**Product:** pole-mounted drop-out fuse cutout, a fuse and isolator for 12 kV overhead lines

**Who needs it and why**
- Rural distribution utilities protecting small transformers and spur lines.
- Crews must see from the ground that a fuse has operated, and must isolate and re-fuse without climbing.

**Ratings**
- 12 kV, 50 Hz, 100 A continuous; 95 kV impulse; interrupts 8 kA, tested to IEC 60282-2.
- From live metal to earth: at least 320 mm creepage and 120 mm of air.

**Use**
- After a fault it opens unaided and hangs at least 120° from closed.
- Opening or closing takes at most 150 N on the hook stick.
- Closing blows must not load the fuse element. Steady pull on the link: 40 N at most.
- The fuse holder lifts off from the ground and is re-fused there with one spanner.

**Must fit**
- Crossarm bracket: level face, two M12 bolts 28 ± 3 mm apart.
- Hook stick with a 14 mm prong.
- Button-head links to IEEE C37.42: 19 mm button, sheath to 11.5 mm, cable to 5 mm.
- Bare conductors of 4 to 15 mm, which may drag on a terminal with 100 N.

**Size and mass**
- Closed: 500 mm along the insulator, 400 mm deep, 100 mm wide.
- 3.5 kg, so that one person can fit it one-handed.

**Environment**
- Outdoors, -40 to +40 °C, sun, rain, salt and industrial dirt.

**Business**
- 20,000 a year, at a factory cost of 40 euros or less.
- We are a mid-sized line-hardware maker with an assembly hall, presses, welding and machine tools. Regional suppliers offer forging, every common kind of casting, porcelain, rubber and plastics moulding, composites, springs, wire forming, extrusion, plating and galvanising.

**Design reasoning**

**What the pole and the hook stick ask**

Both ends of a closed cutout are live and only the mounting is earthed, so the 320 mm of creepage is needed twice. The worst handling load is the full 150 N pulled straight down on the holder. With the pull ring 217 mm in front of the insulator's middle, that is 33 N m there and 45 N m at the first mounting bolt. Below everything sits the link, which may carry only 40 N.

**An earthed middle between two live ends**

I put the strap at the middle, with a live fitting at each end. The fuse tube already fills the length between the live ends, so an end mount would add another insulating section about 150 mm long. The closed cutout measures about 440 mm, so that would make 590 against a limit of 500.

A plain post would need two lengths of 320 mm, which is also too long. Sheds solve this: 80 mm across on a 29 mm trunk, five to each half. Each adds about 44 mm of surface, so a half gives at least 142 + 5 × 44, about 360 mm.

Solid porcelain in this outline, about 0.46 litres, would weigh 1.1 kg. That is some 0.4 kg more than a glass-epoxy rod under silicone, and it takes all the margin below 3.5 kg before any fitting is cemented on. So the core is a 20 mm pultruded rod. Even the whole 33 N m would give it only 42 MPa in bending.

The strap is bent by 23°, so that on a level bracket the tube leans outward. By estimate this more than doubles the arm on which the holder's weight opens it.

**Falling open without loading the link**

The holder turns in an open hinge, and a toggle joint sits between tube and trunnion. The toggle pin lies 14 mm outside the line from cap to pivot. The contact force of 60 N therefore tries to fold it with 60 × 0.014 = 0.84 N m. Once folded, the toggle lowers the cap out of its latch.

The simplest lock is the link's own cable, but then every closing blow passes through the element. Instead, a sprung flipper stands its horns in front of a finger on the lower ferrule, and the cable only holds the flipper. If finger and horns met 4.5 mm above the flipper's pivot, a sixth of the finger's push would reach the cable. So they meet level with the pivot, and the flipper's edge under the finger slopes away, so that only the horns take the push. The flipper's spring gives 0.57 N m on a net lever of 27 mm, which is 21 N on the link. The finger pushes with 0.84/0.029 = 29 N; even 1 mm off level, this adds only 29 × 1/27, about 1 N. At a friction of 0.3 it holds the horns, 13 mm from the pivot, with 0.12 N m, which the spring overcomes. When the element melts, the flipper turns 90°, pulls the cable down the tube and frees the toggle.

The pivots are 12 mm with flats 9 apart, and the hinge slots are 10.8 wide. They pass only within 15° of the hanging position, so the holder can be lifted off there and nowhere else.

**A cap that is held, yet comes out**

The domed cap snaps 4 mm into a conical socket in the upper contact strip. The strip could be its own spring, but 60 N on its 67 mm arm puts 357 MPa into 1.5 mm copper, which would relax when warm. A stainless coil spring under a stainless hood presses instead, and the copper mostly conducts. A headed guide pin stops the strip after 5.5 mm of follow, and the cap then drops clear.

Dragging the cap over the 45° socket wall at a friction of 0.3 takes 60 × 1.3/0.7 = 111 N, or about 130 N at the ring. The dome touches the wall only 0.4 mm above the rim, so the rising strip adds little before the dome's slope eases. Flex in the frame should lower this.

**Current through a joint that lifts apart**

The pivots have 0.5 mm of play, too loose to carry 100 A. Two silvered beryllium copper leaves press on cams beside them instead, each backed by a stainless spring, with about 55 N a side. Slit into fingers, they have 2 × 10.5 × 1.2 = 25 mm² together, or 4 A/mm². By estimate a 20 kA peak lifts each with 22 N.

At the top, one copper strip runs from the socket to the terminal. A 100 N drag on the conductor would bend it at 48 mm with over 400 MPa. The cost aim rules out a thick copper bar, since one of 4 mm needs 2.7 times the copper. A 4 mm galvanised steel tab backs the strip instead.

Both terminals use the same rocking clamp with two grooves, for 4 to 7.5 and 7.5 to 15 mm.

**What 20,000 a year pays for**

- **Lugs, strap, hook support, tabs, hood, strip, leaves, backup springs and flipper** are stamped. This asks for constant thickness and for webs between holes. The carbon steel parts are galvanised.
- **Hinge, trunnion, ferrules and clamps** are investment cast in aluminium bronze. Cut from bar, much of the metal would leave as chips. Bores, threads and pin holes are machined afterwards.
- **The housing** is silicone injected over the finished core, which asks for tapered sheds and rounded roots.
- **Sleeves, rod and fuse tube** are sawn from stock sections. The liner is wound fibre paper, whose gas quenches the arc.
- **The cap** is turned from brass, the guide pin is cold headed, and the hooks and coil springs are formed from rod or wire.
- **Bought:** fuse links, M8 carriage bolts, nuts, washers, rivets, grooved pins, the M6 cable bolt and the flipper's bush.

**Order of assembly**

1. Weld lugs and strap to their sleeves, galvanise, crimp them on the rod and mould the housing.
2. Rivet leaves and backup springs to the hinge. Bolt hinge and lower tab to the lower lug.
3. Bond and pin the ferrules to the lined tube. Add trunnion, flipper and its spring, then the link and cap. Wind the cable round its bolt, tighten and trim it.
4. Join strip, spring and hood with the guide pin. Bolt and rivet them to the upper lug with the tab and hook support.
5. Fit the terminal clamps and hang the holder.

**Check against the brief**

- **Creepage, 320 mm, and air, 120 mm:** met, about 360 mm and over 150 mm.
- **95 kV impulse:** to be tested. **8 kA breaking:** missed as long as the cap may leave its socket; after that, to be tested to IEC 60282-2. At the peak of a full fault the current loop pushes the cap with an estimated 140 N, more than the latch holds at rest. The holder's inertia must carry it through. How far the cap then moves must be worked out; if it can leave the socket, it needs a catch that lets go both when the ring is pulled and when the toggle folds.
- **100 A continuous:** to be tested for heating.
- **Opens unaided, hangs at 120° or more:** to be tested; about 140° expected, with the stop at 168°. The dropped holder is what crews see from the ground.
- **Hook-stick effort, 150 N:** to be tested. I expect about 130 N to open, but a stiff frame would press the cap harder and could take it past the limit; then a softer contact spring or a flatter socket wall must lower it. The closing force is still to be worked out.
- **Link pull, 40 N:** not shown. The flipper gives about 22 N, but a cable tightened with the flipper hard on its stop can keep more; the pull that remains must be measured. **Closing blows kept off the element:** to be tested. The finger's push runs through the flipper's pivot, and 1 mm off level would pass on 1/27 of it; hard closing blows must show what friction on the horns adds.
- **Lift-off:** met if the holder hangs within 15° of 140°, where its 9 mm flats pass the 10.8 mm slots; the hanging test must show it. **One spanner:** missed. The cap is turned by hand and the cable bolt takes a 10 mm spanner, but the link's spare cable must be cut off, which needs cutters too. To the buyer: may crews carry both?
- **Bracket:** fit met, with a 13 mm hole and a 14 × 20 slot for bolts 28 ± 4 mm apart; the 8 mm strap carries pull and weight however far the bracket's face reaches, but two dragging conductors leave its strength open, as below.
- **Hook stick, 14 mm prong:** met, with a 28 mm ring and a lifting eye about 19 mm clear.
- **Links:** met, with a cap threaded M22 for the 19 mm button, a 12.5 mm bore for 11.5 mm sheaths and a 5.5 mm cable notch. With a 5 mm cable, the holder must be hung a few degrees short of its resting angle.
- **Conductors:** met for 4 to 15 mm. The 100 N drag gives the upper tab 88 MPa at its bolt hole, where its steel yields at 235, and the lower about 35.
- **Size, 500 × 400 × 100 mm:** met, about 440 × 350 × 80 mm. **Mass, 3.5 kg:** met, 3.2 kg.
- **Weather:** to be tested.
- **Cost, 40 euros:** not costed, which must be done before release. Stamped steel, the thin copper strip and near-net castings serve it.

The strap is 8 mm thick because the bracket may support it only from its first bolt hole. In a 6 mm strap, the 150 N pull and the cutout's weight would give about 370 MPa there, above the steel's yield of 355. A face reaching past that hole would leave about 230 MPa, but the brief doesn't promise one. At 8 mm it is 370 × (6/8)² = 208 MPa. A conductor dragging on the upper terminal, up to 256 mm away, adds 109 MPa. If both drag at their worst during the pull, the sum is about 410. To the buyer: can that happen? If so, the strap needs 9 mm.

One weak spot remains. If the holder is let go a few millimetres short of home, it can rest on the socket's rim by friction and later fall open under load above the crew, so it must be closed with one firm thrust. A spring to throw it clear would only move its resting place deeper into the socket, so the instructions also call for a second push before the stick comes away. Trials must show that this always seats the cap.

The model that follows has no catch for the cap. Whether it needs one holds up its release, and so do the trials of the second push and the buyer's answers on cutters and conductors.

design.py (build123d, millimetres) builds the pieces and their assembly, and ends with product, the parts list, where each made piece names the folder of its shop programs. Its other words: bodies: what moves as one, the first standing still; joins: how the copies of a body hold; joints: a tree, each at 0 in the pose drawn; after: joints that move first; holds_by: the pair that keeps a setting, or hand, or load; stops: copies that meet at the end of a range; followers: pushed along until they touch; springs: their two ends; order: each copy with the way it comes from, and how far; show: about six seconds of the product at work; stands: false if it is held, hung or bolted down; mounted: what a wall, door or bench holds; flexes: a piece that bends as the hinge; in_place: wound, tied or threaded where it sits; yearly: how many are made in a year; spec: the ratings, loads, sizes and flows of such a product; turn: leaves its place by turning; tools: tool points with their payload; harnesses: wires and cables with their ends, holds and runs, cut to length. Part 1 of 2:

FILE: design.py
"""Outdoor drop-out fuse cutout, 12 kV 100 A, on a silicone insulator."""
from math import asin, atan2, cos, degrees, hypot, radians, sin, sqrt, tan

from build123d import *


# Places are measured from the insulator's middle: z along it, -x toward the fuse tube.
# Widths along y
LEAN, HEIGHT = 48, 126.6
TUBE_X, BOLT_X = -157, -61
PIVOT_X, PIVOT_Z = -115, -184

# Insulator
HOUSING_L, TRUNK_D, HUB_D, END_HUB_L, MID_HUB_L, HOUSING_R = 318, 29, 38, 33, 34, 2
SHED_D, SHED_PITCH, SHEDS, LOWEST_SHEDS = 80, 20, 5, (-115, 28)
SHED_RIM, SHED_ABOVE, SHED_BELOW = 2, 4.5, 2.5
BOSS_L, BOSS_W, BOSS_H, END_DISC_D, END_DISC_H = 32, 37, 18, 28, 0.5
ROD_D, ROD_L, SLEEVE_D, SLEEVE_BORE, SLEEVE_L, MID_SLEEVE_L = 20, 311, 26.9, 20.5, 26, 30  # sleeves of DN 20 heavy tube
WELD, CRIMP_D, CRIMP_BORE = 3, 26.4, 19.9
BAR_T, LUG_W, LUG_END, UPPER_LUG_END, LUG_Z, CORNER_R = 6, 30, -75, -87, 148, 3
SADDLE_X = 8  # where lugs and strap end beside their sleeves
STRAP_T, STRAP_W, STRAP_KNEE, STRAP_L, STRAP_BEND, STRAP_R, STRAP_NECK = 8, 35, 44, 90, 23, 16, (33, 38)  # so thick that it may be held from its first bolt hole only
MOUNT_D, MOUNT_AT, SLOT_W, SLOT_L, SLOT_AT = 13, 42, 14, 20, 70  # M12 bolts of the crossarm bracket, from the knee

# Upper contact, x from the lug bolt
HOOD_T, HOOD_W, HOOD_H, HOOD_FRONT, HOOD_BACK, HOOD_R, HOOD_CORNER = 2, 44, 22, -116, 21.5, 2, 10
RIVET_X, RIVET_D, RIVET_HOLE = -16, 6, 6.3  # with the bolt it keeps hood, strip and hooks in line with the lug
STRIP_T, STRIP_W, STRIP_R, STRIP_DROP, STRIP_KNEE, SLOPE = 1.5, 30, 3, 28, -29, 32
RAMP_X, RAMP_L, RAMP_ANGLE, LIP_L, LIP_ANGLE = -109, 8, 12, 14, 30
SOCKET_D, SOCKET_H, DIMPLE_H, STRIP_FREE = 7.5, 5.5, 1, 2
WIPE = 5.5  # the cap lifts the strip so far off its stop; play and the flex of the frame take 2.5 of it
GUIDE_D, GUIDE_HEAD_D, GUIDE_HEAD_H, GUIDE_HOLE = 7, 12, 1.8, 8  # the head rises off the hood when the holder latches
TENON_D, TENON_HOLE, TENON_HEAD_D, TENON_HEAD_H = 4, 4.1, 6.5, 1
SPRING_D, SPRING_WIRE, SPRING_COILS, SPRING_FREE = 23, 2, 3.5, 44  # about 60 N on the cap once the frame has flexed
SUPPORT_T, SUPPORT_W, SUPPORT_R, SUPPORT_KNEE, SUPPORT_SLOPE, SUPPORT_X, SUPPORT_H = 4, 26, 6, -27, 43, -71, 61
DIP_HOLE, DIP_AT = 4, 30  # the support hangs by this hole in the zinc bath; from its knee
HOOK_D, HOOK_R, HOOK_Z, HOOK_L, HOOK_DROOP, HOOK_TIP, HOOK_Y = 6, 8, -54, 52, 5, 27, (21, 22, 25)  # they lead the cap to its socket

# Terminals, x from the lug bolt
TAB_T, UPPER_TAB_T, TAB_W, TAB_R, TAB_X, TAIL = 5, 4, 30, 5, 22.5, 14
UPPER_FOOT, UPPER_TAB_H, UPPER_STUD = 36, 62, 49
LOWER_TAB_H, LOWER_TOE, LOWER_STUD = 53, 17, -31
TOE_SLOT_W, TOE_SLOT_L, TOE_SLOT_R = 8, 9.5, 1.5  # through the toe's bend; its length along each leg
CLAMP_L, CLAMP_H, CLAMP_TAPER, STUD_L = 24, 16, 8, 40
GROOVES = (-8.5, 4), (13, 7.5)  # y and radius: conductors of 4 to 7.5 and of 7.5 to 15
CLAMP_SIDES, CLAMP_SLOT, GRIP, ROCK = (-16.5, 23.5), 13, 0.5, 17  # on one conductor the clamp rocks on its sole; the large groove's lip passes the tab

# Hinge, from the pivot
CHEEK_Y, CHEEK_T, PANEL_DEPTH, CAST_R, RIM_R = 28.5, 7, 2.5, 1.2, 0.8
CHEEK = ((-13, 2), (-13, -8), (-9, -17), (4, -17), (39, 18), (46, 18), (46, 34), (15, 34), (7, 22), (-1, 27), (-6, 27))
PANEL = ((11, -2.5), (44.5, 30), (16, 30), (13, 25))
DECK = ((27.5, CHEEK_Y + CHEEK_T), (46, CHEEK_Y + CHEEK_T), (56, 18.5), (66, 18.5))  # x and half width
DECK_T, DECK_NOTCH, SKIRT_H, SKIRT_Y = 5, 10, 5, 15.5
RIB_X, RIB_H, RIB_GAP = 48, 3, 30.4  # the lug lies between two ribs
POCKET_D, THROAT, THROAT_LEAN, LIFT_OUT = 12.5, 10.8, 7, 33
FLARE, FLARE_X, FLARE_Z = 4, 11, (10, 27)  # the cheeks open toward their tops and funnel the trunnion in
HANG, SWING = 140, 168  # on the pole the open holder hangs at the first angle, and swings through to the second, short of the lower tab
SHOULDER_X, SHOULDER_Z, SHOULDER_W = -4, -11, 5  # ends the swing
LEAF_T, LEAF_R, LEAF_W, LEAF_Y, LEAF_LEAN, LEAF_PAST = 1.2, 5, 12, 22, 15, 2
BACKUP_T, BACKUP_FREE, LEAF_FREE = 0.8, -8, -5  # together about 55 N on each cam
SLIT_W, SLIT_L = 1.5, 20  # two fingers a leaf, which a peak of 20 kA lifts with 22 N
LEAF_BACK, LEAF_RIVETS, LEAF_RIVET_D, LEAF_HOLE = 47, (33.5, 41), 4, 4.1

# Trunnion and flipper, from the pivot
PIVOT_D, PIVOT_FLATS, SIDE_PLAY, ARM_T, ARM_L = 12, 9, 0.5, 6, 17  # the flats pass the throats within 15 degrees of HANG
CAM_BASE, CAM_R, NOSE_R, NOSE_LEAD = 8, 12, 4, 35  # the noses stand past centre, so the leaves push the holder open
BODY_FRONT, BODY_BACK, BODY_TOP, BODY_W = -9, 11, 20, 30  # the cable is clamped close to the pivot, so the flipper draws it 31 out of the tube
GAP_W, GAP_TOP = 24, 8  # the flipper's room; its roof is the anvil
SCREW_Z, SCREW_TAPPED, SCREW_DRILLED, SCREW_CORE = 14, 14.5, 17, 5  # M6 hole of the cable bolt
TOGGLE_X, TOGGLE_Z, KNUCKLE_R, TOGGLE_D, TOGGLE_HOLE, PIN_D, PIN_HOLE = -18, 29, 7, 6, 6.2, 5, 5.2
EYE_W, EYE_SLOPE, EYE_L, EYE_BACK, EYE_FOOT = 12, 23, 28, ((BODY_BACK, 24), (20, 34.5)), 13
EYE = ((-11, 35.5), (4.5, 42), (14, 34), (7, 26), (7, BODY_TOP), (-6, BODY_TOP), (-11, 25))
FINGER_X, FINGER_Z, FINGER_BRACE, CATCH_X, CATCH_Z = -13, -1, 6, (-6, -13.4, -17.5), (0.15, -2.1, 2.5)  # the flipper's horns lock the toggle, level with the pivot
FLIPPER_T, FLIPPER_W, FLIPPER_R, FLIPPER_WEB, FLIPPER_SET = 1.5, 23.2, 1.5, 9.5, 20
FLIPPER_BACK, FLIPPER_FRONT, EAR_X = 6, -20, -2
EAR = ((EAR_X, -6), (1, -6), (2.5, -7.5), (FLIPPER_BACK, -7.5))  # the pin's ears stand free of the heel, and strike the anvil
TONGUE_KNEE, TONGUE_L, TONGUE_BEND, TIP_L, TIP_BEND = -25, 15.5, 55, 10.5, 25  # the tongue is drawn out to the bore
HEEL_KNEE, HEEL_L, HEEL_BEND, TONGUE_R = 2, 3.5, 25, 8  # tip, knee and heel turn the link's cable on three of its diameters
# The edge under the finger slopes away, so that only the horns take its push
FLIPPER_SIDE, SIDE_H = ((-2, 6), (CATCH_X[0], CATCH_Z[0]), (CATCH_X[1], CATCH_Z[1]), (CATCH_X[1], CATCH_Z[2]), (CATCH_X[2], CATCH_Z[2])), 4
NOTCH_W, NOTCH_DEPTH, FLIPPER_CORNER = 5.5, 6.5, 0.8  # the notch keeps cables of 2 to 5 on the tongue
COIL_WIRE, COIL_D, COIL_PITCH, COILS, COIL_LEG = 1.8, 13.5, 2.15, 8, 7  # its legs bear on the anvil and on the flipper's web
COIL_START, COIL_END, COIL_FREE = 87, -69, -120  # 0.57 N m when set, 0.14 at the stop
BUSH_D, BUSH_BORE, BUSH_L = 10, 5.3, 20  # the coil's arbor

# Fuse holder
TUBE_D, TUBE_FOOT, TUBE_L = 25, -173, 273
TUBE_BORE, LINER_D, BORE_D = 16, 15.8, 12.5
FERRULE_D, FERRULE_BORE = 31, 25.2
LOWER_Z, LOWER_L, UPPER_Z, UPPER_L = -171, 36, 73, 31
LOWER_PINS, UPPER_PINS, PAD_W, PAD_H = (6,), (8, 22), 8, 2.5  # above each ferrule's lower end, on cast pads
PIN_ROOM, PIN_DEPTH = 3.8, 3  # the tube's flat-bottomed holes leave the pins play, which the epoxy fills
BUMPER_Z, BUMPER_H, OVERTRAVEL = 15, 7, 1  # meets the hook support while the cap is still in its socket
FORK_W, FORK_GAP, FORK_FLOOR, HEEL_Z = 24, 12.6, 19, 11.5  # heights from the pivot
NECK_D, NECK_PITCH, NECK_L, NECK_RELIEF, RELIEF_W = 22, 1.5, 12, 19.6, 3  # M22 x 1.5, five turns engaged
RING_X, RING_Z, RING_D, RING_T, RING_W, RING_R = -46.5, 3, 36, 4, 7, 1.4
WEB_T, STEM_D, STEM_Z = 4, 6, 4
WEB = ((-14, STEM_Z), (-30.5, STEM_Z), (-32, 10), (-23, 14), (-14, 28))
CAP_D, CAP_L, CAP_GAP, CAP_RELIEF, CROWN_R, EDGE = 26, 16, 1, 22.4, 12.5, 1

# Fuse link
LINK_AMPS, BUTTON_D, BUTTON_H, SHEATH_D, SHEATH_BORE, SHEATH_L = 25, 19, 2.5, 10, 6.5, 130  # IEEE C37.42 button-head link
LINK_HEAD_L, ELEMENT_D, ELEMENT_L, STUB_D, STUB_L = 20, 1.5, 25, 6, 18  # the element ends in a sleeve that is crimped on the cable
DRAW = 70  # the parted cable runs out far enough for flipper and toggle; a heavy fault blows it right out of the tube
CABLE_D, CABLE_MM2, CABLE_L = 3, 5, 312  # taut from the sleeve to the bolt
TAIL_L, TAIL_KNEE, TAIL_TIP, TAIL_LEAN = 57, (-10, -22), (-13, -38), 5  # its free end, from the pivot; cut short to pass the deck

# Fasteners
BOLT_D, BOLT_PITCH, BOLT_L, BOLT_THREAD, BOLT_SHANK, BOLT_HEAD_D, BOLT_HEAD_H, BOLT_NECK = 8, 1.25, 30, 22, 7.2, 20, 4.5, 5
BOLT_HOLE, SQUARE_HOLE = 8.4, 9  # the square takes the largest DIN 603 M8 neck, 8.58
NUT_AF, NUT_H, LOCK_D, LOCK_BORE, LOCK_T = 13, 6.8, 14.8, 8.8, 2
PLAIN_D, PLAIN_BORE, PLAIN_T = 16, 8.4, 1.6
SCREW_D, SCREW_L, SCREW_AF, SCREW_HEAD, WASHER_D, WASHER_BORE, WASHER_T = 6, 16, 10, 4, 18, 6.4, 1.6  # for link cables of 2 to 5
SCREW_LOCK_D, SCREW_LOCK_BORE, SCREW_LOCK_T = 11.8, 6.8, 1.6
DRIVE_PIN_D, DRIVE_PIN_L = 3, 8

UP, DOWN = (Align.CENTER, Align.CENTER, Align.MIN), (Align.CENTER, Align.CENTER, Align.MAX)


def go(start, length, angle):
    """The point that lies a length from start, at an angle above +x."""
    return start[0] + length * cos(radians(angle)), start[1] + length * sin(radians(angle))


def turned(point, angle):
    return go(go((0, 0), point[0], angle), point[1], angle + 90)


def leaf_path(z, off):
    """A leaf lies against the deck at height z and hangs past the cam, so far off the pivot."""
    corner = (off + z * sin(radians(LEAF_LEAN))) / cos(radians(LEAF_LEAN))
    return (LEAF_BACK, z), (corner, z), turned((off, -LEAF_PAST), -LEAF_LEAN)


# Levels
LUG_IN, LUG_OUT = LUG_Z - BAR_T / 2, LUG_Z + BAR_T / 2
HOOD_Z, MOUTH_Z = LUG_OUT + STRIP_T, LUG_OUT - STRIP_DROP
UPPER_TAB_Z, LOWER_TAB_Z = HOOD_Z + HOOD_T, -LUG_OUT - DECK_T
HEAD_GRIP = UPPER_TAB_T + HOOD_T + STRIP_T + BAR_T + SUPPORT_T
SOCKET_X, SOCKET_TOP, SPRING_Z = TUBE_X - BOLT_X, MOUTH_Z + SOCKET_H + STRIP_T, MOUTH_Z + STRIP_T
SPRING_L = HOOD_Z + DIMPLE_H - SPRING_Z
GUIDE_L = UPPER_TAB_Z + DIMPLE_H + WIPE - SOCKET_TOP
LATCH_DEPTH = SOCKET_D / 2 + SOCKET_H - CROWN_R * (sqrt(2) - 1)
SLEEVE_SPAN, MID_SLEEVE_SPAN = (ROD_L / 2 - LUG_Z - SLEEVE_L, ROD_L / 2 - LUG_Z), (-MID_SLEEVE_L / 2, MID_SLEEVE_L / 2)
CAP_Z, SEAT_Z = UPPER_Z + UPPER_L + CAP_GAP, UPPER_Z + UPPER_L + NECK_L
CAP_H, CAP_DEPTH = MOUTH_Z + LATCH_DEPTH - CAP_Z, SEAT_Z + BUTTON_H - CAP_Z
CROWN_D = 2 * sqrt(CROWN_R ** 2 - (CROWN_R + CAP_L - CAP_H) ** 2)
STUB_Z = SEAT_Z - LINK_HEAD_L - ELEMENT_L
UPPER_DEPTH = TUBE_FOOT + TUBE_L - UPPER_Z
PAD_X, BUMPER_X = FERRULE_D / 2 + PAD_H, SUPPORT_X - SUPPORT_T / 2 - OVERTRAVEL - SOCKET_X
DECK_Z, HINGE_W = -LUG_OUT - PIVOT_Z, 2 * (CHEEK_Y + CHEEK_T)
LEAF_GRIP, LEAF_HOLES = DECK_T + BACKUP_T + LEAF_T, [(x, y) for x in LEAF_RIVETS for y in (-LEAF_Y, LEAF_Y)]
FORK_PIVOT = PIVOT_X - TUBE_X, PIVOT_Z - LOWER_Z
TONGUE_W = FLIPPER_W - 2 * (FLIPPER_T + FLIPPER_R)

# Corners (x, z) of the middle plane of each bent strip
STRAP_PATH = go((STRAP_KNEE, 0), STRAP_L, -STRAP_BEND), (STRAP_KNEE, 0), (SADDLE_X, 0)
SUPPORT_PATH = ((TAIL, -SUPPORT_T / 2), (SUPPORT_KNEE, -SUPPORT_T / 2),
                (SUPPORT_X, (SUPPORT_X - SUPPORT_KNEE) * tan(radians(SUPPORT_SLOPE)) - SUPPORT_T / 2), (SUPPORT_X, -SUPPORT_H))
RAMP_FOOT = RAMP_X, STRIP_T / 2 - STRIP_DROP
LIP_FOOT, STRIP_X = go(RAMP_FOOT, RAMP_L, 180 - RAMP_ANGLE), TAB_X + (UPPER_TAB_T + STRIP_T) / 2
STRIP_PATH = ((STRIP_X, UPPER_TAB_Z + UPPER_TAB_H - LUG_OUT), (STRIP_X, STRIP_T / 2), (STRIP_KNEE, STRIP_T / 2),
              (STRIP_KNEE - STRIP_DROP / tan(radians(SLOPE)), RAMP_FOOT[1]), RAMP_FOOT, LIP_FOOT, go(LIP_FOOT, LIP_L, 180 - LIP_ANGLE))
UPPER_TAB_PATH = (-UPPER_FOOT, UPPER_TAB_T / 2), (TAB_X, UPPER_TAB_T / 2), (TAB_X, UPPER_TAB_H)
LOWER_TAB_PATH = (-TAIL, -TAB_T / 2), (TAB_X, -TAB_T / 2), (TAB_X, -LOWER_TAB_H), (TAB_X - LOWER_TOE, -LOWER_TAB_H)
LEAF_PATH = leaf_path(DECK_Z + LEAF_T / 2, CAM_R + LEAF_T / 2)
BACKUP_PATH = leaf_path(DECK_Z - DECK_T - BACKUP_T / 2, CAM_R + LEAF_T + BACKUP_T / 2)
HEEL_FOOT, TONGUE_FOOT = [(x, FLIPPER_T / 2 - FLIPPER_WEB) for x in (HEEL_KNEE, TONGUE_KNEE)]
TIP_FOOT, TIP_LEAN = go(TONGUE_FOOT, TONGUE_L, 180 - TONGUE_BEND), TONGUE_BEND + TIP_BEND
TONGUE_PATH = go(HEEL_FOOT, HEEL_L, HEEL_BEND), HEEL_FOOT, TONGUE_FOOT, TIP_FOOT, go(TIP_FOOT, TIP_L, 180 - TIP_LEAN)
FLIPPER_EDGE = *EAR, (FLIPPER_BACK, SIDE_H), *[turned(corner, -FLIPPER_SET) for corner in FLIPPER_SIDE], (FLIPPER_FRONT, SIDE_H)

# Wires
WRAP, WRAP_LEG = (WASHER_BORE + CABLE_D) / 2, SCREW_Z - GAP_TOP  # the cable is clamped as far as the edge of its seat
HOOK_ROOT = SUPPORT_X + (SUPPORT_T + HOOK_D) / 2, HOOK_Z
HOOK_KNEE = go(HOOK_ROOT, HOOK_L, 180 + HOOK_DROOP)
HOOK_HALF = [(HOOK_KNEE[0], HOOK_Y[2], HOOK_KNEE[1] + HOOK_TIP), (HOOK_KNEE[0], HOOK_Y[1], HOOK_KNEE[1]), (HOOK_ROOT[0], HOOK_Y[0], HOOK_Z)]
HOOK_PATH = HOOK_HALF + [(x, -y, z) for x, y, z in reversed(HOOK_HALF)]
COIL_WRAP = 360 * COILS + COIL_START - COIL_END
COIL_L = COIL_PITCH * COIL_WRAP / 360
FIXED_TIP, MOVING_TIP = turned((COIL_D / 2, COIL_LEG), COIL_START), turned((COIL_D / 2, -COIL_LEG), COIL_END)


def bent(path, thickness, radius, width, corner=0):
    """A strip bent along a path, with the corners of its ends rounded."""
    with BuildPart() as strip:
        with BuildSketch(Plane.XZ):
            with BuildLine():
                FilletPolyline(*path, radius=radius + thickness / 2)
            trace(line_width=thickness)
        extrude(amount=width / 2, both=True)
        if corner:
            ends = [(x, y, z) for x, z in (path[0], path[-1]) for y in (-width / 2, width / 2)]
            fillet([strip.edges().sort_by_distance(end)[0] for end in ends], corner)
    return strip.part


def ring(outside, bore, length):
    with BuildPart() as tube:
        with BuildSketch():
            Circle(outside / 2)
            Circle(bore / 2, mode=Mode.SUBTRACT)
        extrude(amount=length)
    return tube.part


def dome(across, high):
    with BuildPart() as head:
        with BuildSketch(Plane.XZ):
            with BuildLine():
                TangentArc((0, high), (across / 2, 0), tangent=(1, 0))
                Polyline((across / 2, 0), (0, 0), (0, high))
            make_face()
        revolve(axis=Axis.Z)
    return head.part


def hexagon(flats, high):
    with BuildPart() as head:
        Cylinder(0.58 * flats, high, align=UP)
        chamfer(head.edges().filter_by(GeomType.CIRCLE), 0.07 * flats)
        with BuildSketch():
            RegularPolygon(flats / 2, 6, major_radius=False)
        extrude(amount=high, mode=Mode.INTERSECT)
    return head.part


def make_core_rod():
    with BuildPart() as rod:
        Cylinder(ROD_D / 2, ROD_L)
    return rod.part


def sleeve(foot, top, bar=BAR_T):
    """A tube about the middle of its lug or strap, crimped all round where it stands clear of the welds."""
    toe = bar / 2 + WELD
    with BuildPart() as tube:
        add(Pos(0, 0, foot) * ring(SLEEVE_D, SLEEVE_BORE, top - foot))
        for start, length in ((foot, -toe - foot), (toe, top - toe)):
            if length > WELD:
                with Locations((0, 0, start)):
                    Cylinder(SLEEVE_D, length, align=UP, mode=Mode.SUBTRACT)
                add(Pos(0, 0, start) * ring(CRIMP_D, CRIMP_BORE, length))
    return tube.part


def make_sleeve():
    return sleeve(*SLEEVE_SPAN)


def make_middle_sleeve():
    return sleeve(*MID_SLEEVE_SPAN, STRAP_T)


def make_lug(end=LUG_END):
    with BuildPart() as lug:
        with BuildSketch() as plan:
            with Locations((end, 0)):
                Rectangle(-end - SADDLE_X, LUG_W, align=(Align.MIN, Align.CENTER))
            fillet(plan.vertices().group_by(Axis.X)[0], CORNER_R)
            Circle(SLEEVE_D / 2, mode=Mode.SUBTRACT)
            with Locations((BOLT_X, 0)):
                Circle(BOLT_HOLE / 2, mode=Mode.SUBTRACT)
        extrude(amount=BAR_T / 2, both=True)
    return lug.part


def make_upper_lug():
    with BuildPart() as lug:
        add(make_lug(UPPER_LUG_END))
        with Locations((BOLT_X + RIVET_X, 0)):
            Hole(RIVET_HOLE / 2)
    return lug.part


def make_mounting_strap():
    with BuildPart() as strap:
        add(bent(STRAP_PATH, STRAP_T, STRAP_R, STRAP_W))
        fillet(strap.faces().sort_by(Axis.X)[-1].edges().sort_by(SortBy.LENGTH)[:2], CORNER_R)
        with BuildSketch():  # inside the rubber it is as narrow as the lugs
            Polygon((0, LUG_W / 2), (STRAP_NECK[0], LUG_W / 2), (STRAP_NECK[1], STRAP_W / 2), (0, STRAP_W), align=None)
            mirror(about=Plane.XZ)
            Circle(SLEEVE_D / 2)
        extrude(amount=STRAP_T, both=True, mode=Mode.SUBTRACT)
        with BuildSketch(Location((STRAP_KNEE, 0, 0), (0, STRAP_BEND, 0))):
            with Locations((MOUNT_AT, 0)):
                Circle(MOUNT_D / 2)
            with Locations((SLOT_AT, 0)):
                SlotOverall(SLOT_L, SLOT_W)
        extrude(amount=STRAP_T, both=True, mode=Mode.SUBTRACT)
    return strap.part


UPPER_END, LOWER_END = Pos(0, 0, LUG_Z), Location((0, 0, -LUG_Z), (180, 0, 0))


def core():
    """What stands in the mould when the housing is injected."""
    return [make_core_rod(), make_mounting_strap(), UPPER_END * make_upper_lug(), LOWER_END * make_lug(),
            UPPER_END * make_sleeve(), LOWER_END * make_sleeve(), make_middle_sleeve()]


def make_housing():
    trunk, rim = TRUNK_D / 2, SHED_D / 2
    with BuildPart() as housing:
        with BuildSketch(Plane.XZ) as half:
            Rectangle(trunk, HOUSING_L - 2 * END_HUB_L, align=(Align.MIN, Align.CENTER))
            with Locations([(0, lowest + k * SHED_PITCH) for lowest in LOWEST_SHEDS for k in range(SHEDS)]):
                Polygon((trunk, -SHED_BELOW), (rim, -SHED_RIM / 2), (rim, SHED_RIM / 2), (trunk, SHED_ABOVE), align=None)
            fillet(half.vertices().group_by(Axis.X)[1].sort_by(Axis.Y)[1:-1], HOUSING_R)
            fillet(half.vertices().group_by(Axis.X)[-1], 0.4 * SHED_RIM)
        revolve(axis=Axis.Z)
        Cylinder(END_DISC_D / 2, HOUSING_L + 2 * END_DISC_H)
        for side in (1, -1, 0):  # hubs over the sleeves, each with a boss round its lug or strap
            with BuildPart(Pos(0, 0, side * (HOUSING_L - END_HUB_L) / 2)) as hub:
                Cylinder(HUB_D / 2, END_HUB_L if side else MID_HUB_L)
                fillet(hub.edges().filter_by(GeomType.CIRCLE), HOUSING_R)
            with BuildPart(Pos(-BOSS_L / 2 if side else BOSS_L / 2, 0, side * (HOUSING_L - BOSS_H) / 2)) as boss:
                Box(BOSS_L, BOSS_W, BOSS_H)
                fillet(boss.edges(), HOUSING_R)
            with Locations((0, 0, side * (ROD_L - SLEEVE_L) / 2)):
                Cylinder(SLEEVE_BORE / 2, SLEEVE_L, mode=Mode.SUBTRACT)
        add(core(), mode=Mode.SUBTRACT)
    return housing.part


def make_hook_support():
    with BuildPart() as support:
        add(bent(SUPPORT_PATH, SUPPORT_T, SUPPORT_R, SUPPORT_W, CORNER_R))
        Hole(BOLT_HOLE / 2)
        with Locations((RIVET_X, 0)):
            Hole(RIVET_HOLE / 2)
        with Locations(Location((SUPPORT_KNEE, 0, -SUPPORT_T / 2), (0, -SUPPORT_SLOPE, 0)) * Pos(-DIP_AT, 0)):
            Hole(DIP_HOLE / 2)
    return support.part


def make_hooks():
    with BuildPart() as hooks:
        with BuildLine() as path:
            FilletPolyline(*HOOK_PATH, radius=HOOK_R)
        with BuildSketch(Plane(HOOK_PATH[0], z_dir=Vector(HOOK_PATH[0]) - HOOK_PATH[1])):
            Circle(HOOK_D / 2)
        sweep(path=path.wire())
        chamfer(hooks.edges().group_by(Axis.Z)[-1], EDGE / 2)
    return hooks.part


def make_contact_strip():
    """One conductor from the socket, under the hood and up the back of the tab to the terminal."""
    with BuildPart() as strip:
        add(bent(STRIP_PATH, STRIP_T, STRIP_R, STRIP_W, CORNER_R))
        with Locations(Pos(0, 0, STRIP_T / 2), Location((STRIP_X, 0, UPPER_TAB_Z + UPPER_STUD - LUG_OUT), (0, 90, 0))):
            Box(SQUARE_HOLE, SQUARE_HOLE, STRIP_T, mode=Mode.SUBTRACT)
        with Locations((RIVET_X, 0)):
            Hole(RIVET_HOLE / 2)
        for level, mode in ((STRIP_T, Mode.ADD), (0, Mode.SUBTRACT)):  # the socket that latches the cap
            with Locations((SOCKET_X, 0, level - STRIP_DROP)):
                Cone(SOCKET_D / 2 + SOCKET_H, SOCKET_D / 2, SOCKET_H, align=UP, mode=mode)
        with Locations((SOCKET_X, 0)):
            Hole(TENON_HOLE / 2)
    return strip.part


def channel(width, high, thickness, radius, front, back):
    """A U along x that opens upward, the outside of its web on z = 0."""
    y, z = (width - thickness) / 2, thickness / 2
    return Location(((front + back) / 2, 0, 0), (0, 0, 90)) * bent(((-y, high), (-y, z), (y, z), (y, high)), thickness, radius, back - front)


def make_hood():
    with BuildPart() as hood:
        add(Location((0, 0, HOOD_T), (180, 0, 0)) * channel(HOOD_W, HOOD_H, HOOD_T, HOOD_R, HOOD_FRONT, HOOD_BACK))
        fillet(hood.edges().filter_by(Axis.Y).group_by(Axis.Z)[0], HOOD_CORNER)
        for level, mode in ((HOOD_T, Mode.ADD), (0, Mode.SUBTRACT)):  # the spring's seat, raised so that rain runs round it
            with Locations((SOCKET_X, 0, level)):
                Cone(SPRING_D / 2 + DIMPLE_H, SPRING_D / 2, DIMPLE_H, align=UP, mode=mode)
        Box(SQUARE_HOLE, SQUARE_HOLE, HOOD_T, align=UP, mode=Mode.SUBTRACT)
        with Locations((RIVET_X, 0)):
            Hole(RIVET_HOLE / 2)
        with Locations((SOCKET_X, 0)):
            Hole(GUIDE_HOLE / 2)
    return hood.part


def make_contact_spring():
    return ring(SPRING_D, SPRING_D - 2 * SPRING_WIRE, SPRING_L)


def make_guide_pin():
    with BuildPart() as pin:
        Cylinder(GUIDE_D / 2, GUIDE_L, align=UP)
        with Locations((0, 0, GUIDE_L)):
            Cylinder(GUIDE_HEAD_D / 2, GUIDE_HEAD_H, align=UP)
        Cylinder(TENON_D / 2, STRIP_T, align=DOWN)
        with Locations((0, 0, -STRIP_T)):
            Cylinder(TENON_HEAD_D / 2, TENON_HEAD_H, align=DOWN)
    return pin.part


def tab(path, thickness, stud):
    """A terminal tab with square holes for the necks of two DIN 603 M8 bolts."""
    with BuildPart() as bar:
        add(bent(path, thickness, TAB_R, TAB_W, CORNER_R))
        with Locations(Pos(0, 0, path[0][1]), Location((TAB_X, 0, stud), (0, 90, 0))):
            Box(SQUARE_HOLE, SQUARE_HOLE, thickness, mode=Mode.SUBTRACT)
    return bar.part


def make_upper_tab():
    with BuildPart() as bar:
        add(tab(UPPER_TAB_PATH, UPPER_TAB_T, UPPER_STUD))
        with Locations((RIVET_X, 0)):
            Hole(RIVET_HOLE / 2)
    return bar.part


def make_lower_tab():
    with BuildPart() as bar:
        add(tab(LOWER_TAB_PATH, TAB_T, LOWER_STUD))
        with BuildPart(Pos(TAB_X, 0, -LOWER_TAB_H), mode=Mode.SUBTRACT) as slot:
            Box(2 * TOE_SLOT_L, TOE_SLOT_W, 2 * TOE_SLOT_L)
            fillet(slot.edges(), TOE_SLOT_R)
    return bar.part


def make_terminal_clamp():
    ridge, slope = CLAMP_H / cos(radians(ROCK)), tan(radians(ROCK))
    left, right = CLAMP_SIDES
    with BuildPart() as clamp:
        with BuildSketch(Plane.YZ) as section:  # a round back, on which the washer lies square however the clamp rocks
            Polygon((left, 0), (right, 0), (right, ridge - right * slope), (0, ridge), (left, ridge + left * slope), align=None)
            fillet(section.vertices().sort_by(Axis.Y)[2:4], CORNER_R)
            fillet(section.vertices().sort_by(Axis.Y)[-1], CLAMP_H)
            for y, radius in GROOVES:
                with Locations((y, -GRIP)):
                    Circle(radius, mode=Mode.SUBTRACT)
        extrude(amount=CLAMP_L, both=True)
        with BuildSketch(Plane.XZ):
            Trapezoid(CLAMP_L, 2 * CLAMP_H, 90 - CLAMP_TAPER, align=(Align.CENTER, Align.MIN))
        extrude(amount=TAB_W, both=True, mode=Mode.INTERSECT)
        with BuildSketch(Plane.YZ):  # the bolt's slot opens into both grooves, and flares so that the clamp can rock
            Trapezoid(SQUARE_HOLE + 2 * ridge * slope, ridge, 90 + ROCK, align=(Align.CENTER, Align.MIN))
            Rectangle(CLAMP_SLOT, ridge, align=(Align.CENTER, Align.MIN))
        extrude(amount=SQUARE_HOLE / 2, both=True, mode=Mode.SUBTRACT)
    return clamp.part


def cheek_flare():
    """What is taken off the inside of a cheek, round the mouth of its throat."""
    with BuildPart() as flare:
        with BuildSketch(Plane.YZ.offset(FLARE_X)):
            Polygon((CHEEK_Y, FLARE_Z[0]), (CHEEK_Y + FLARE, FLARE_Z[1]), (CHEEK_Y + FLARE, 2 * DECK_Z), (CHEEK_Y, 2 * DECK_Z), align=None)
        extrude(amount=-DECK_Z)
    return flare.part


def make_hinge(drilled=True):
    with BuildPart() as hinge:
        with BuildSketch(Plane.XY.offset(DECK_Z)):
            Polygon(*reversed(DECK), (DECK[0][0], 0), (DECK[-1][0], 0), align=None)
        extrude(amount=-DECK_T - SKIRT_H)
        with BuildSketch(Plane.XY.offset(DECK_Z - DECK_T)):  # the lower tab lies between two skirts
            Polygon((0, 0), (DECK[3][0], 0), (DECK[3][0], SKIRT_Y), (DECK[2][0] - 2, SKIRT_Y), (LEAF_BACK + EDGE / 2, CHEEK_Y), (0, CHEEK_Y), align=None)
        extrude(amount=-SKIRT_H, mode=Mode.SUBTRACT)
        with Locations((RIB_X, RIB_GAP / 2, DECK_Z)):
            Box(DECK[3][0] - RIB_X, DECK[3][1] - RIB_GAP / 2, RIB_H, align=Align.MIN)
        with BuildSketch(Plane.XZ.offset(-HINGE_W / 2)) as cheek:
            Polygon(*CHEEK, align=None)
            Rectangle(THROAT, 2 * DECK_Z, rotation=-THROAT_LEAN, align=(Align.CENTER, Align.MIN), mode=Mode.SUBTRACT)
            fillet(cheek.vertices(), CAST_R)
            Circle(POCKET_D / 2, mode=Mode.SUBTRACT)
        extrude(amount=CHEEK_T)
        fillet(hinge.faces().sort_by(Axis.Y)[-1].edges().filter_by_position(Axis.X, CHEEK[0][0], DECK[0][0] + DECK_T), RIM_R)
        with BuildPart(mode=Mode.SUBTRACT) as panel:
            with BuildSketch(*cheek.workplanes):
                Polygon(*PANEL, align=None)
            extrude(amount=PANEL_DEPTH, both=True)
            fillet(panel.edges(), CAST_R)
        with BuildSketch(Plane.XZ.offset(-CHEEK_Y)):
            add(cheek.sketch_local)
            with Locations((SHOULDER_X, SHOULDER_Z)):
                Rectangle(DECK_Z, DECK_Z, align=(Align.MIN, Align.MAX), mode=Mode.INTERSECT)
        extrude(amount=SHOULDER_W)
        add(cheek_flare(), mode=Mode.SUBTRACT)
        mirror(about=Plane.XZ)
        with BuildSketch(Pos(DECK[0][0], 0, DECK_Z)):  # the flipper passes here when the holder is lifted out
            RectangleRounded(2 * DECK_NOTCH, BODY_W - 2 * EDGE, CORNER_R)
        extrude(amount=-DECK_T, mode=Mode.SUBTRACT)
        with BuildSketch(Pos(BOLT_X - PIVOT_X, 0, DECK_Z)):
            RectangleRounded(SQUARE_HOLE, SQUARE_HOLE, EDGE)
        extrude(amount=-DECK_T, mode=Mode.SUBTRACT)
        if drilled:
            with Locations(LEAF_HOLES):
                Hole(LEAF_HOLE / 2)
    return hinge.part


def leaf(path, thickness):
    with BuildPart() as finger:
        add(bent(path, thickness, LEAF_R, LEAF_W, EDGE))
        with Locations([(x, 0, DECK_Z) for x in LEAF_RIVETS]):
            Hole(LEAF_HOLE / 2)
    return finger.part


def make_contact_leaf():
    with BuildPart() as fingers:
        add(leaf(LEAF_PATH, LEAF_T))
        with BuildSketch(Location((LEAF_PATH[2][0], 0, LEAF_PATH[2][1]), (0, 90 + LEAF_LEAN, 0))):
            SlotOverall(2 * SLIT_L, SLIT_W)
        extrude(amount=LEAF_T, both=True, mode=Mode.SUBTRACT)
    return fingers.part


def make_backup_spring():
    return leaf(BACKUP_PATH, BACKUP_T)


def make_trunnion(drilled=True):
    knuckle = TOGGLE_X, TOGGLE_Z
    eye_start = go(knuckle, KNUCKLE_R, 90 + EYE_SLOPE)
    with BuildPart() as trunnion:
        with BuildSketch(Plane.XZ):  # pivots: their flats pass the hinge's throats only when the holder hangs
            Circle(PIVOT_D / 2)
            Rectangle(PIVOT_FLATS, 2 * PIVOT_D, rotation=-THROAT_LEAN - HANG, mode=Mode.INTERSECT)
        extrude(amount=HINGE_W / 2, both=True)
        with BuildSketch(Plane.XZ) as cam:  # cams: a nose for the leaf, an arm for the hinge's shoulder
            Circle(CAM_BASE)
            with Locations(go((0, 0), (CAM_R - NOSE_R) / cos(radians(NOSE_LEAD)), NOSE_LEAD - LEAF_LEAN)):
                Circle(NOSE_R)
            with Locations(Rot(0, 0, -SWING) * Pos(SHOULDER_X, 0)):
                Rectangle(ARM_T, ARM_L, align=Align.MAX)
            fillet(cam.vertices().sort_by(Axis.Y)[-4:], RIM_R)
        extrude(amount=CHEEK_Y - SIDE_PLAY, both=True)
        with BuildSketch(Plane.XZ) as body:
            Polygon((BODY_FRONT, -CAM_BASE), (BODY_BACK, -CAM_BASE), (BODY_BACK, BODY_TOP), (BODY_FRONT, BODY_TOP), align=None)
            fillet(body.vertices().group_by(Axis.Y)[0], CAM_BASE - EDGE)
        extrude(amount=BODY_W / 2, both=True)
        with BuildPart(Pos(0, 0, GAP_TOP), mode=Mode.SUBTRACT) as gap:
            Box(3 * CAM_R, GAP_W, 2 * CAM_R, align=DOWN)
            fillet(gap.edges().filter_by(Axis.X), EDGE)
        with BuildSketch(Plane.XZ) as eye:  # knuckle and lifting eye
            Polygon(eye_start, (TOGGLE_X, TOGGLE_Z - KNUCKLE_R), (BODY_FRONT, EYE_FOOT), (BODY_BACK, EYE_FOOT), *EYE_BACK,
                    go(eye_start, EYE_L, EYE_SLOPE), align=None)
            Polygon(*reversed(EYE), align=None, mode=Mode.SUBTRACT)
            fillet([v for v in eye.vertices() if v.X > TOGGLE_X and v.Y >= BODY_TOP], CORNER_R)
            with Locations(knuckle):
                Circle(KNUCKLE_R)
        extrude(amount=EYE_W / 2, both=True)
        if drilled:
            with Locations(Plane.XZ):
                Hole(PIN_HOLE / 2)
                with Locations(knuckle):
                    Hole(TOGGLE_HOLE / 2)
            with Locations(Location((BODY_BACK, 0, SCREW_Z), (0, 90, 0))):
                Cylinder(SCREW_D / 2, SCREW_TAPPED, align=DOWN, mode=Mode.SUBTRACT)
                Cylinder(SCREW_CORE / 2, SCREW_DRILLED, align=DOWN, mode=Mode.SUBTRACT)
    return trunnion.part


def make_flipper():
    with BuildPart() as flipper:
        add(Pos(0, 0, -FLIPPER_WEB) * channel(FLIPPER_W, 3 * FLIPPER_WEB, FLIPPER_T, FLIPPER_R, FLIPPER_FRONT, EAR_X))
        with Locations([((EAR_X + FLIPPER_BACK) / 2, hand * (FLIPPER_W - FLIPPER_T) / 2) for hand in (1, -1)]):
            Box(FLIPPER_BACK - EAR_X, FLIPPER_T, 2 * FLIPPER_WEB)
        with BuildSketch(Plane.XZ) as side:
            Polygon((EAR_X, -2 * FLIPPER_WEB), *FLIPPER_EDGE, (FLIPPER_FRONT, -2 * FLIPPER_WEB), align=None)
            fillet(side.vertices(), FLIPPER_CORNER)
            Circle(PIN_HOLE / 2, mode=Mode.SUBTRACT)
        extrude(amount=FLIPPER_W, both=True, mode=Mode.INTERSECT)
        add(bent(TONGUE_PATH, FLIPPER_T, TONGUE_R, TONGUE_W, EDGE))
        with BuildSketch(Location((TONGUE_PATH[-1][0], 0, TONGUE_PATH[-1][1]), (0, TIP_LEAN, 0))):  # cable notch
            SlotOverall(2 * NOTCH_DEPTH, NOTCH_W)
        extrude(amount=FLIPPER_T, both=True, mode=Mode.SUBTRACT)
    return flipper.part


def make_flipper_spring():
    with BuildPart() as spring:
        with BuildLine() as path:
            coil = Helix(COIL_PITCH, COIL_L, COIL_D / 2, lefthand=True, mode=Mode.PRIVATE).rotate(Axis.Z, COIL_START)
            add(coil)
            leg = Line((*FIXED_TIP, 0), coil @ 0)
            Line(coil @ 1, (*MOVING_TIP, COIL_L))
        with BuildSketch(Plane(leg @ 0, z_dir=leg % 0)):
            Circle(COIL_WIRE / 2)
        sweep(path=path.wire(), is_frenet=True)
    return spring.part


PIN_PLACES = [(-1, LOWER_Z + z) for z in LOWER_PINS] + [(1, UPPER_Z + z) for z in UPPER_PINS]  # side and level


def make_fuse_tube():
    with BuildPart() as tube:
        add(ring(TUBE_D, TUBE_BORE, TUBE_L))
        with Locations([Location((side * (TUBE_D / 2 - PIN_DEPTH), 0, z - TUBE_FOOT), (0, side * 90, 0)) for side, z in PIN_PLACES]):
            Cylinder(PIN_ROOM / 2, DRIVE_PIN_L, align=UP, mode=Mode.SUBTRACT)
    return tube.part


def make_liner():
    return ring(LINER_D, BORE_D, TUBE_L)


def make_lower_ferrule(stock=0):
    """With stock: the casting, before it is bored and drilled."""
    root, foot, back, top = -FORK_PIVOT[0], -FORK_PIVOT[1] + EDGE, TOGGLE_X + KNUCKLE_R, TOGGLE_Z + KNUCKLE_R
    with BuildPart() as ferrule:
        with BuildSketch(Plane.XZ.shift_origin((FORK_PIVOT[0], 0, FORK_PIVOT[1]))) as fork:  # ears, and the finger that stops the toggle
            Polygon((root, top), (root, foot), (FINGER_X - FINGER_BRACE, foot), (FINGER_X, foot - FINGER_BRACE), (FINGER_X, FINGER_Z),
                    (BODY_FRONT, FINGER_Z), (BODY_FRONT, HEEL_Z), (back, HEEL_Z + BODY_FRONT - back), (back, top), align=None)
            fillet(fork.vertices().sort_by_distance((back, top))[0], KNUCKLE_R)
            fillet(fork.vertices().sort_by(Axis.Y)[:3], EDGE)
        extrude(amount=FORK_W / 2, both=True)
        with BuildSketch(*fork.workplanes):
            Polygon((root, top), (root, FORK_FLOOR), (BODY_FRONT + HEEL_Z - FORK_FLOOR, FORK_FLOOR), (BODY_FRONT, HEEL_Z), (BODY_FRONT, top), align=None)
        extrude(amount=FORK_GAP / 2, both=True, mode=Mode.SUBTRACT)
        with BuildPart() as barrel:
            Cylinder(FERRULE_D / 2, LOWER_L, align=UP)
            fillet(barrel.edges().filter_by(GeomType.CIRCLE), EDGE)
        fillet([ferrule.edges().filter_by(Axis.Z).sort_by_distance((TUBE_D / 2, y, LOWER_L / 3))[0] for y in (FORK_W / 2, -FORK_W / 2)], CORNER_R)
        with Locations([Location((0, 0, z), (0, -90, 0)) for z in LOWER_PINS]):
            Cylinder(PAD_W / 2, PAD_X, align=UP)
        Hole(FERRULE_BORE / 2 - stock)
        with Locations((0, 0, LOWER_L)):  # lead-in for the glued tube
            Cone(TUBE_D / 2 - 2 * EDGE, TUBE_D / 2 + EDGE, 3 * EDGE, align=DOWN, mode=Mode.SUBTRACT)
        if not stock:
            with Locations(*fork.workplanes), Locations((TOGGLE_X, TOGGLE_Z)):
                Hole(TOGGLE_HOLE / 2)
            with Locations([Location((0, 0, z), (0, -90, 0)) for z in LOWER_PINS]):
                Cylinder(DRIVE_PIN_D / 2, FERRULE_D, align=UP, mode=Mode.SUBTRACT)
    return ferrule.part


def make_upper_ferrule(stock=0):
    """With stock: the casting, before it is turned and drilled."""
    with BuildPart() as ferrule:
        Cylinder(FERRULE_D / 2, UPPER_L, align=UP)
        fillet(ferrule.edges().filter_by(GeomType.CIRCLE), EDGE)
        with BuildSketch(Plane.YZ), Locations((0, BUMPER_Z)):
            SlotCenterToCenter(UPPER_PINS[1] - UPPER_PINS[0], PAD_W, rotation=90)
        extrude(amount=PAD_X)
        with BuildSketch(Plane.YZ), Locations((0, BUMPER_Z)):
            RectangleRounded(PAD_W, BUMPER_H, EDGE)
        extrude(amount=BUMPER_X)
        Cylinder(NECK_D / 2 + stock, UPPER_L + NECK_L + stock, align=UP)
        if not stock:
            chamfer(ferrule.edges().sort_by(Axis.Z)[-1], EDGE)
            add(Pos(0, 0, UPPER_L) * ring(FERRULE_D, NECK_RELIEF, RELIEF_W), mode=Mode.SUBTRACT)
            with Locations([Location((0, 0, z), (0, 90, 0)) for z in UPPER_PINS]):
                Cylinder(DRIVE_PIN_D / 2, FERRULE_D, align=UP, mode=Mode.SUBTRACT)
        with BuildSketch(Plane.XZ):
            Polygon(*WEB, align=None)
        extrude(amount=WEB_T / 2, both=True)
        with BuildSketch(Plane.YZ), Locations((0, STEM_Z)):
            Circle(STEM_D / 2)
        extrude(amount=WEB[1][0])
        with BuildPart(Location((RING_X, RING_W / 2, RING_Z), (90, 0, 180))) as pull:  # ring for the hook stick
            add(ring(RING_D, RING_D - 2 * RING_T, RING_W))
            fillet(pull.edges().filter_by(GeomType.CIRCLE), RING_R)
        Cylinder(FERRULE_BORE / 2 - stock, UPPER_DEPTH - stock, align=UP, mode=Mode.SUBTRACT)
        Cone(TUBE_D / 2 + EDGE, TUBE_D / 2 - 2 * EDGE, 3 * EDGE, align=UP, mode=Mode.SUBTRACT)  # lead-in
        Hole(BORE_D / 2)
    return ferrule.part


def make_cap():
    with BuildPart() as cap:
        Cylinder(CAP_D / 2, CAP_L, align=UP)  # knurled
        chamfer(cap.edges().sort_by(Axis.Z)[-1], EDGE)
        chamfer(cap.edges().sort_by(Axis.Z)[0], EDGE / 2)
        add(Pos(0, 0, CAP_L) * dome(CROWN_D, CAP_H - CAP_L))
        Cylinder(NECK_D / 2, CAP_DEPTH, align=UP, mode=Mode.SUBTRACT)
        with Locations((0, 0, CAP_DEPTH)):
            Cylinder(CAP_RELIEF / 2, RELIEF_W, align=DOWN, mode=Mode.SUBTRACT)
    return cap.part


def make_fuse_link():
    with BuildPart() as link:
        Cylinder(BUTTON_D / 2, BUTTON_H, align=UP)
        Cylinder(SHEATH_D / 2, SHEATH_L, align=DOWN)
        with Locations((0, 0, -LINK_HEAD_L)):
            Cylinder(SHEATH_BORE / 2, SHEATH_L, align=DOWN, mode=Mode.SUBTRACT)
            Cylinder(ELEMENT_D / 2, ELEMENT_L, align=DOWN)
    return link.part


def make_link_sleeve():
    with BuildPart() as stub:
        Cylinder(STUB_D / 2, STUB_L, align=DOWN)
    return stub.part


def make_link_cable_loop():
    with BuildPart() as loop:
        with BuildLine() as path:
            turn = CenterArc((0, 0), WRAP, 90, 180)
            Line((WRAP_LEG, WRAP), turn @ 0)
            Line(turn @ 1, (WRAP_LEG, -WRAP))
        with BuildSketch(Plane((WRAP_LEG, WRAP, 0), z_dir=(1, 0, 0))):
            Circle(CABLE_D / 2)
        sweep(path=path.wire())
    return loop.part


def make_carriage_bolt(length=BOLT_L):
    with BuildPart() as bolt:
        add(dome(BOLT_HEAD_D, BOLT_HEAD_H))
        Box(BOLT_D, BOLT_D, BOLT_NECK, align=DOWN)
        Cylinder(BOLT_SHANK / 2, length - BOLT_THREAD, align=DOWN)
        with Locations((0, 0, -length)):
            Cylinder(BOLT_D / 2, BOLT_THREAD, align=UP)
        chamfer(bolt.edges().sort_by(Axis.Z)[0], 0.6 * BOLT_PITCH)
    return bolt.part


def make_spring_washer(d=LOCK_D, bore=LOCK_BORE, t=LOCK_T):
    with BuildPart() as washer:
        add(ring(d, bore, t))
        with Locations(Location((d / 2, 0, t / 2), (30, 0, 0))):
            Box(d / 2, t / 4, 4 * t, mode=Mode.SUBTRACT)
    return washer.part


def make_nut():
    with BuildPart() as nut:
        add(hexagon(NUT_AF, NUT_H))
        Hole(BOLT_D / 2)
    return nut.part


def make_cable_bolt():
    with BuildPart() as bolt:
        add(hexagon(SCREW_AF, SCREW_HEAD))
        Cylinder(SCREW_D / 2, SCREW_L, align=DOWN)
    return bolt.part


def make_cable_washer():
    return ring(WASHER_D, WASHER_BORE, WASHER_T)


def make_rivet(d, grip, heads=2):
    with BuildPart() as rivet:
        Cylinder(d / 2, grip, align=DOWN)
        with Locations([Pos(), Location((0, 0, -grip), (180, 0, 0))][:heads]):
            add(dome(1.75 * d, 0.6 * d))
    return rivet.part

POSE = Location((0, 0, HEIGHT), (0, LEAN, 0))
AT_BOLT, AT_TUBE, AT_PIVOT = POSE * Pos(BOLT_X, 0, 0), POSE * Pos(TUBE_X, 0, 0), POSE * Pos(PIVOT_X, 0, PIVOT_Z)
AT_STRAP = POSE * Location((STRAP_KNEE, 0, 0), (0, STRAP_BEND, 0))
AT_FLIPPER = AT_PIVOT * Rot(0, -FLIPPER_SET, 0)
AT_COIL = AT_PIVOT * Location((0, COIL_L / 2, 0), (90, 0, 0))
AT_SCREW = AT_PIVOT * Location((BODY_BACK + CABLE_D, 0, SCREW_Z), (0, 90, 0))
AT_HEAD = AT_BOLT * Pos(0, 0, UPPER_TAB_Z + UPPER_TAB_T)
# Each bolt: the seat of its head, z toward the nut, and what it grips; at the terminals, as far as the clamp
BOLTS = [(AT_HEAD * Rot(180, 0, 0), HEAD_GRIP), (AT_BOLT * Pos(0, 0, LOWER_TAB_Z - TAB_T), TAB_T + DECK_T + BAR_T)]
STUDS = [(AT_BOLT * Location((TAB_X - UPPER_TAB_T / 2, 0, UPPER_TAB_Z + UPPER_STUD), (0, 90, 0)), UPPER_TAB_T + STRIP_T),
         (AT_BOLT * Location((TAB_X - TAB_T / 2, 0, LOWER_TAB_Z + LOWER_STUD), (0, 90, 0)), TAB_T)]
TERMINALS = [place * Pos(0, 0, grip) for place, grip in STUDS]
NUT_SEATS = [place * Pos(0, 0, grip) for place, grip in BOLTS] + [place * Pos(0, 0, CLAMP_H + PLAIN_T) for place in TERMINALS]

if __name__ == "__main__":
    assembly = Compound(children=[
        POSE * make_core_rod(),  # Core rod-1
        *[POSE * place * make_sleeve() for place in (UPPER_END, LOWER_END)],  # Sleeve
        POSE * make_middle_sleeve(),  # Middle sleeve-1
        POSE * UPPER_END * make_upper_lug(),  # Upper lug-1
        POSE * LOWER_END * make_lug(),  # Lug-1
        POSE * make_mounting_strap(),  # Mounting strap-1
        POSE * make_housing(),  # Housing-1
        AT_BOLT * Pos(0, 0, LUG_IN) * make_hook_support(),  # Hook support-1
        AT_BOLT * Pos(0, 0, LUG_IN) * make_hooks(),  # Hooks-1
        AT_BOLT * Pos(0, 0, LUG_OUT) * make_contact_strip(),  # Contact strip-1
        AT_BOLT * Pos(0, 0, HOOD_Z) * make_hood(),  # Hood-1
        AT_TUBE * Pos(0, 0, SPRING_Z) * make_contact_spring(),  # Contact spring-1
        AT_TUBE * Pos(0, 0, SOCKET_TOP) * make_guide_pin(),  # Guide pin-1
        AT_BOLT * Pos(0, 0, UPPER_TAB_Z) * make_upper_tab(),  # Upper tab-1
        AT_HEAD * Pos(RIVET_X, 0, 0) * make_rivet(RIVET_D, HEAD_GRIP),  # Hood rivet-1
        AT_BOLT * Pos(0, 0, LOWER_TAB_Z) * make_lower_tab(),  # Lower tab-1
        *[place * make_terminal_clamp() for place in TERMINALS],  # Terminal clamp
        *[place * Pos(0, 0, CLAMP_H) * ring(PLAIN_D, PLAIN_BORE, PLAIN_T) for place in TERMINALS],  # Terminal washer
        *[place * Rot(180, 0, 0) * make_carriage_bolt() for place, _ in BOLTS],  # Carriage bolt
        *[place * Rot(180, 0, 0) * make_carriage_bolt(STUD_L) for place, _ in STUDS],  # Terminal bolt
        *[place * make_spring_washer() for place in NUT_SEATS],  # Spring washer
        *[place * Pos(0, 0, LOCK_T) * make_nut() for place in NUT_SEATS],  # Nut
        AT_PIVOT * make_hinge(),  # Hinge-1
        *[AT_PIVOT * Pos(0, y, 0) * make_backup_spring() for y in (-LEAF_Y, LEAF_Y)],  # Backup spring
        *[AT_PIVOT * Pos(0, y, 0) * make_contact_leaf() for y in (-LEAF_Y, LEAF_Y)],  # Contact leaf
        *[AT_PIVOT * Pos(x, y, DECK_Z + LEAF_T) * make_rivet(LEAF_RIVET_D, LEAF_GRIP) for x, y in LEAF_HOLES],  # Leaf rivet
        AT_PIVOT * make_trunnion(),  # Trunnion-1
        AT_FLIPPER * make_flipper(),  # Flipper-1
        AT_COIL * make_flipper_spring(),  # Flipper spring-1
        AT_PIVOT * Location((0, BUSH_L / 2, 0), (90, 0, 0)) * ring(BUSH_D, BUSH_BORE, BUSH_L),  # Flipper bush-1
        AT_PIVOT * Location((0, -HINGE_W / 2, 0), (90, 0, 0)) * make_rivet(PIN_D, HINGE_W),  # Flipper pin-1
        AT_PIVOT * Location((TOGGLE_X, -FORK_W / 2, TOGGLE_Z), (90, 0, 0)) * make_rivet(TOGGLE_D, FORK_W),  # Toggle pin-1
        AT_SCREW * Pos(0, 0, -CABLE_D / 2) * make_link_cable_loop(),  # Link cable loop-1
        AT_SCREW * make_cable_washer(),  # Cable washer-1
        AT_SCREW * Pos(0, 0, WASHER_T) * make_spring_washer(SCREW_LOCK_D, SCREW_LOCK_BORE, SCREW_LOCK_T),  # Cable spring washer-1
        AT_SCREW * Pos(0, 0, WASHER_T + SCREW_LOCK_T) * make_cable_bolt(),  # Cable bolt-1
        AT_TUBE * Pos(0, 0, TUBE_FOOT) * make_fuse_tube(),  # Fuse tube-1
        AT_TUBE * Pos(0, 0, TUBE_FOOT) * make_liner(),  # Liner-1
        AT_TUBE * Pos(0, 0, LOWER_Z) * make_lower_ferrule(),  # Lower ferrule-1
        AT_TUBE * Pos(0, 0, UPPER_Z) * make_upper_ferrule(),  # Upper ferrule-1
        *[AT_TUBE * Location((side * PAD_X, 0, z), (0, side * 90, 0)) * make_rivet(DRIVE_PIN_D, DRIVE_PIN_L, 1) for side, z in PIN_PLACES],  # Ferrule pin
        AT_TUBE * Pos(0, 0, SEAT_Z) * make_fuse_link(),  # Fuse link-1
        AT_TUBE * Pos(0, 0, STUB_Z) * make_link_sleeve(),  # Link sleeve-1
        AT_TUBE * Pos(0, 0, CAP_Z) * make_cap(),  # Cap-1
    ])


def at(place, x=0, y=0, z=0):
    return list((place * Pos(x, y, z)).position)


def way(x, z):
    return at(Rot(0, LEAN, 0), x, 0, z)


def on_flipper(point, y=0):
    return at(AT_FLIPPER, point[0], y, point[1])


def link_cable(start, end, amps):
    return {"kind": f"1x{CABLE_MM2} bare fine-stranded copper flex", "d": CABLE_D, "from": start, "to": end, "cores": [["LOAD", "1", "1", "bare", amps]]}


def put(copies, side=None, travel=40):
    return {"put": copies.split(", "), **({"from": side, "travel": travel} if side else {})}


def made(material, finish, *names, **words):
    return {name: {"folder": name.lower().replace(" ", "_"), "material": material, "finish": finish, **words} for name in names}


ABOVE, BELOW, FRONT, BACK, NEAR, FAR = way(0, 1), way(0, -1), way(-1, 0), way(1, 0), [0, -1, 0], [0, 1, 0]
THROAT_WAY = way(*turned((0, 1), -THROAT_LEAN))
FERRULE_EDGE = FERRULE_D / 2 - EDGE - FORK_PIVOT[0] - TOGGLE_X, LOWER_L - EDGE - FORK_PIVOT[1] - TOGGLE_Z
FOLD = degrees(atan2(*FERRULE_EDGE[::-1]) - asin((KNUCKLE_R + EDGE) / hypot(*FERRULE_EDGE))) - EYE_SLOPE  # the eye meets the ferrule
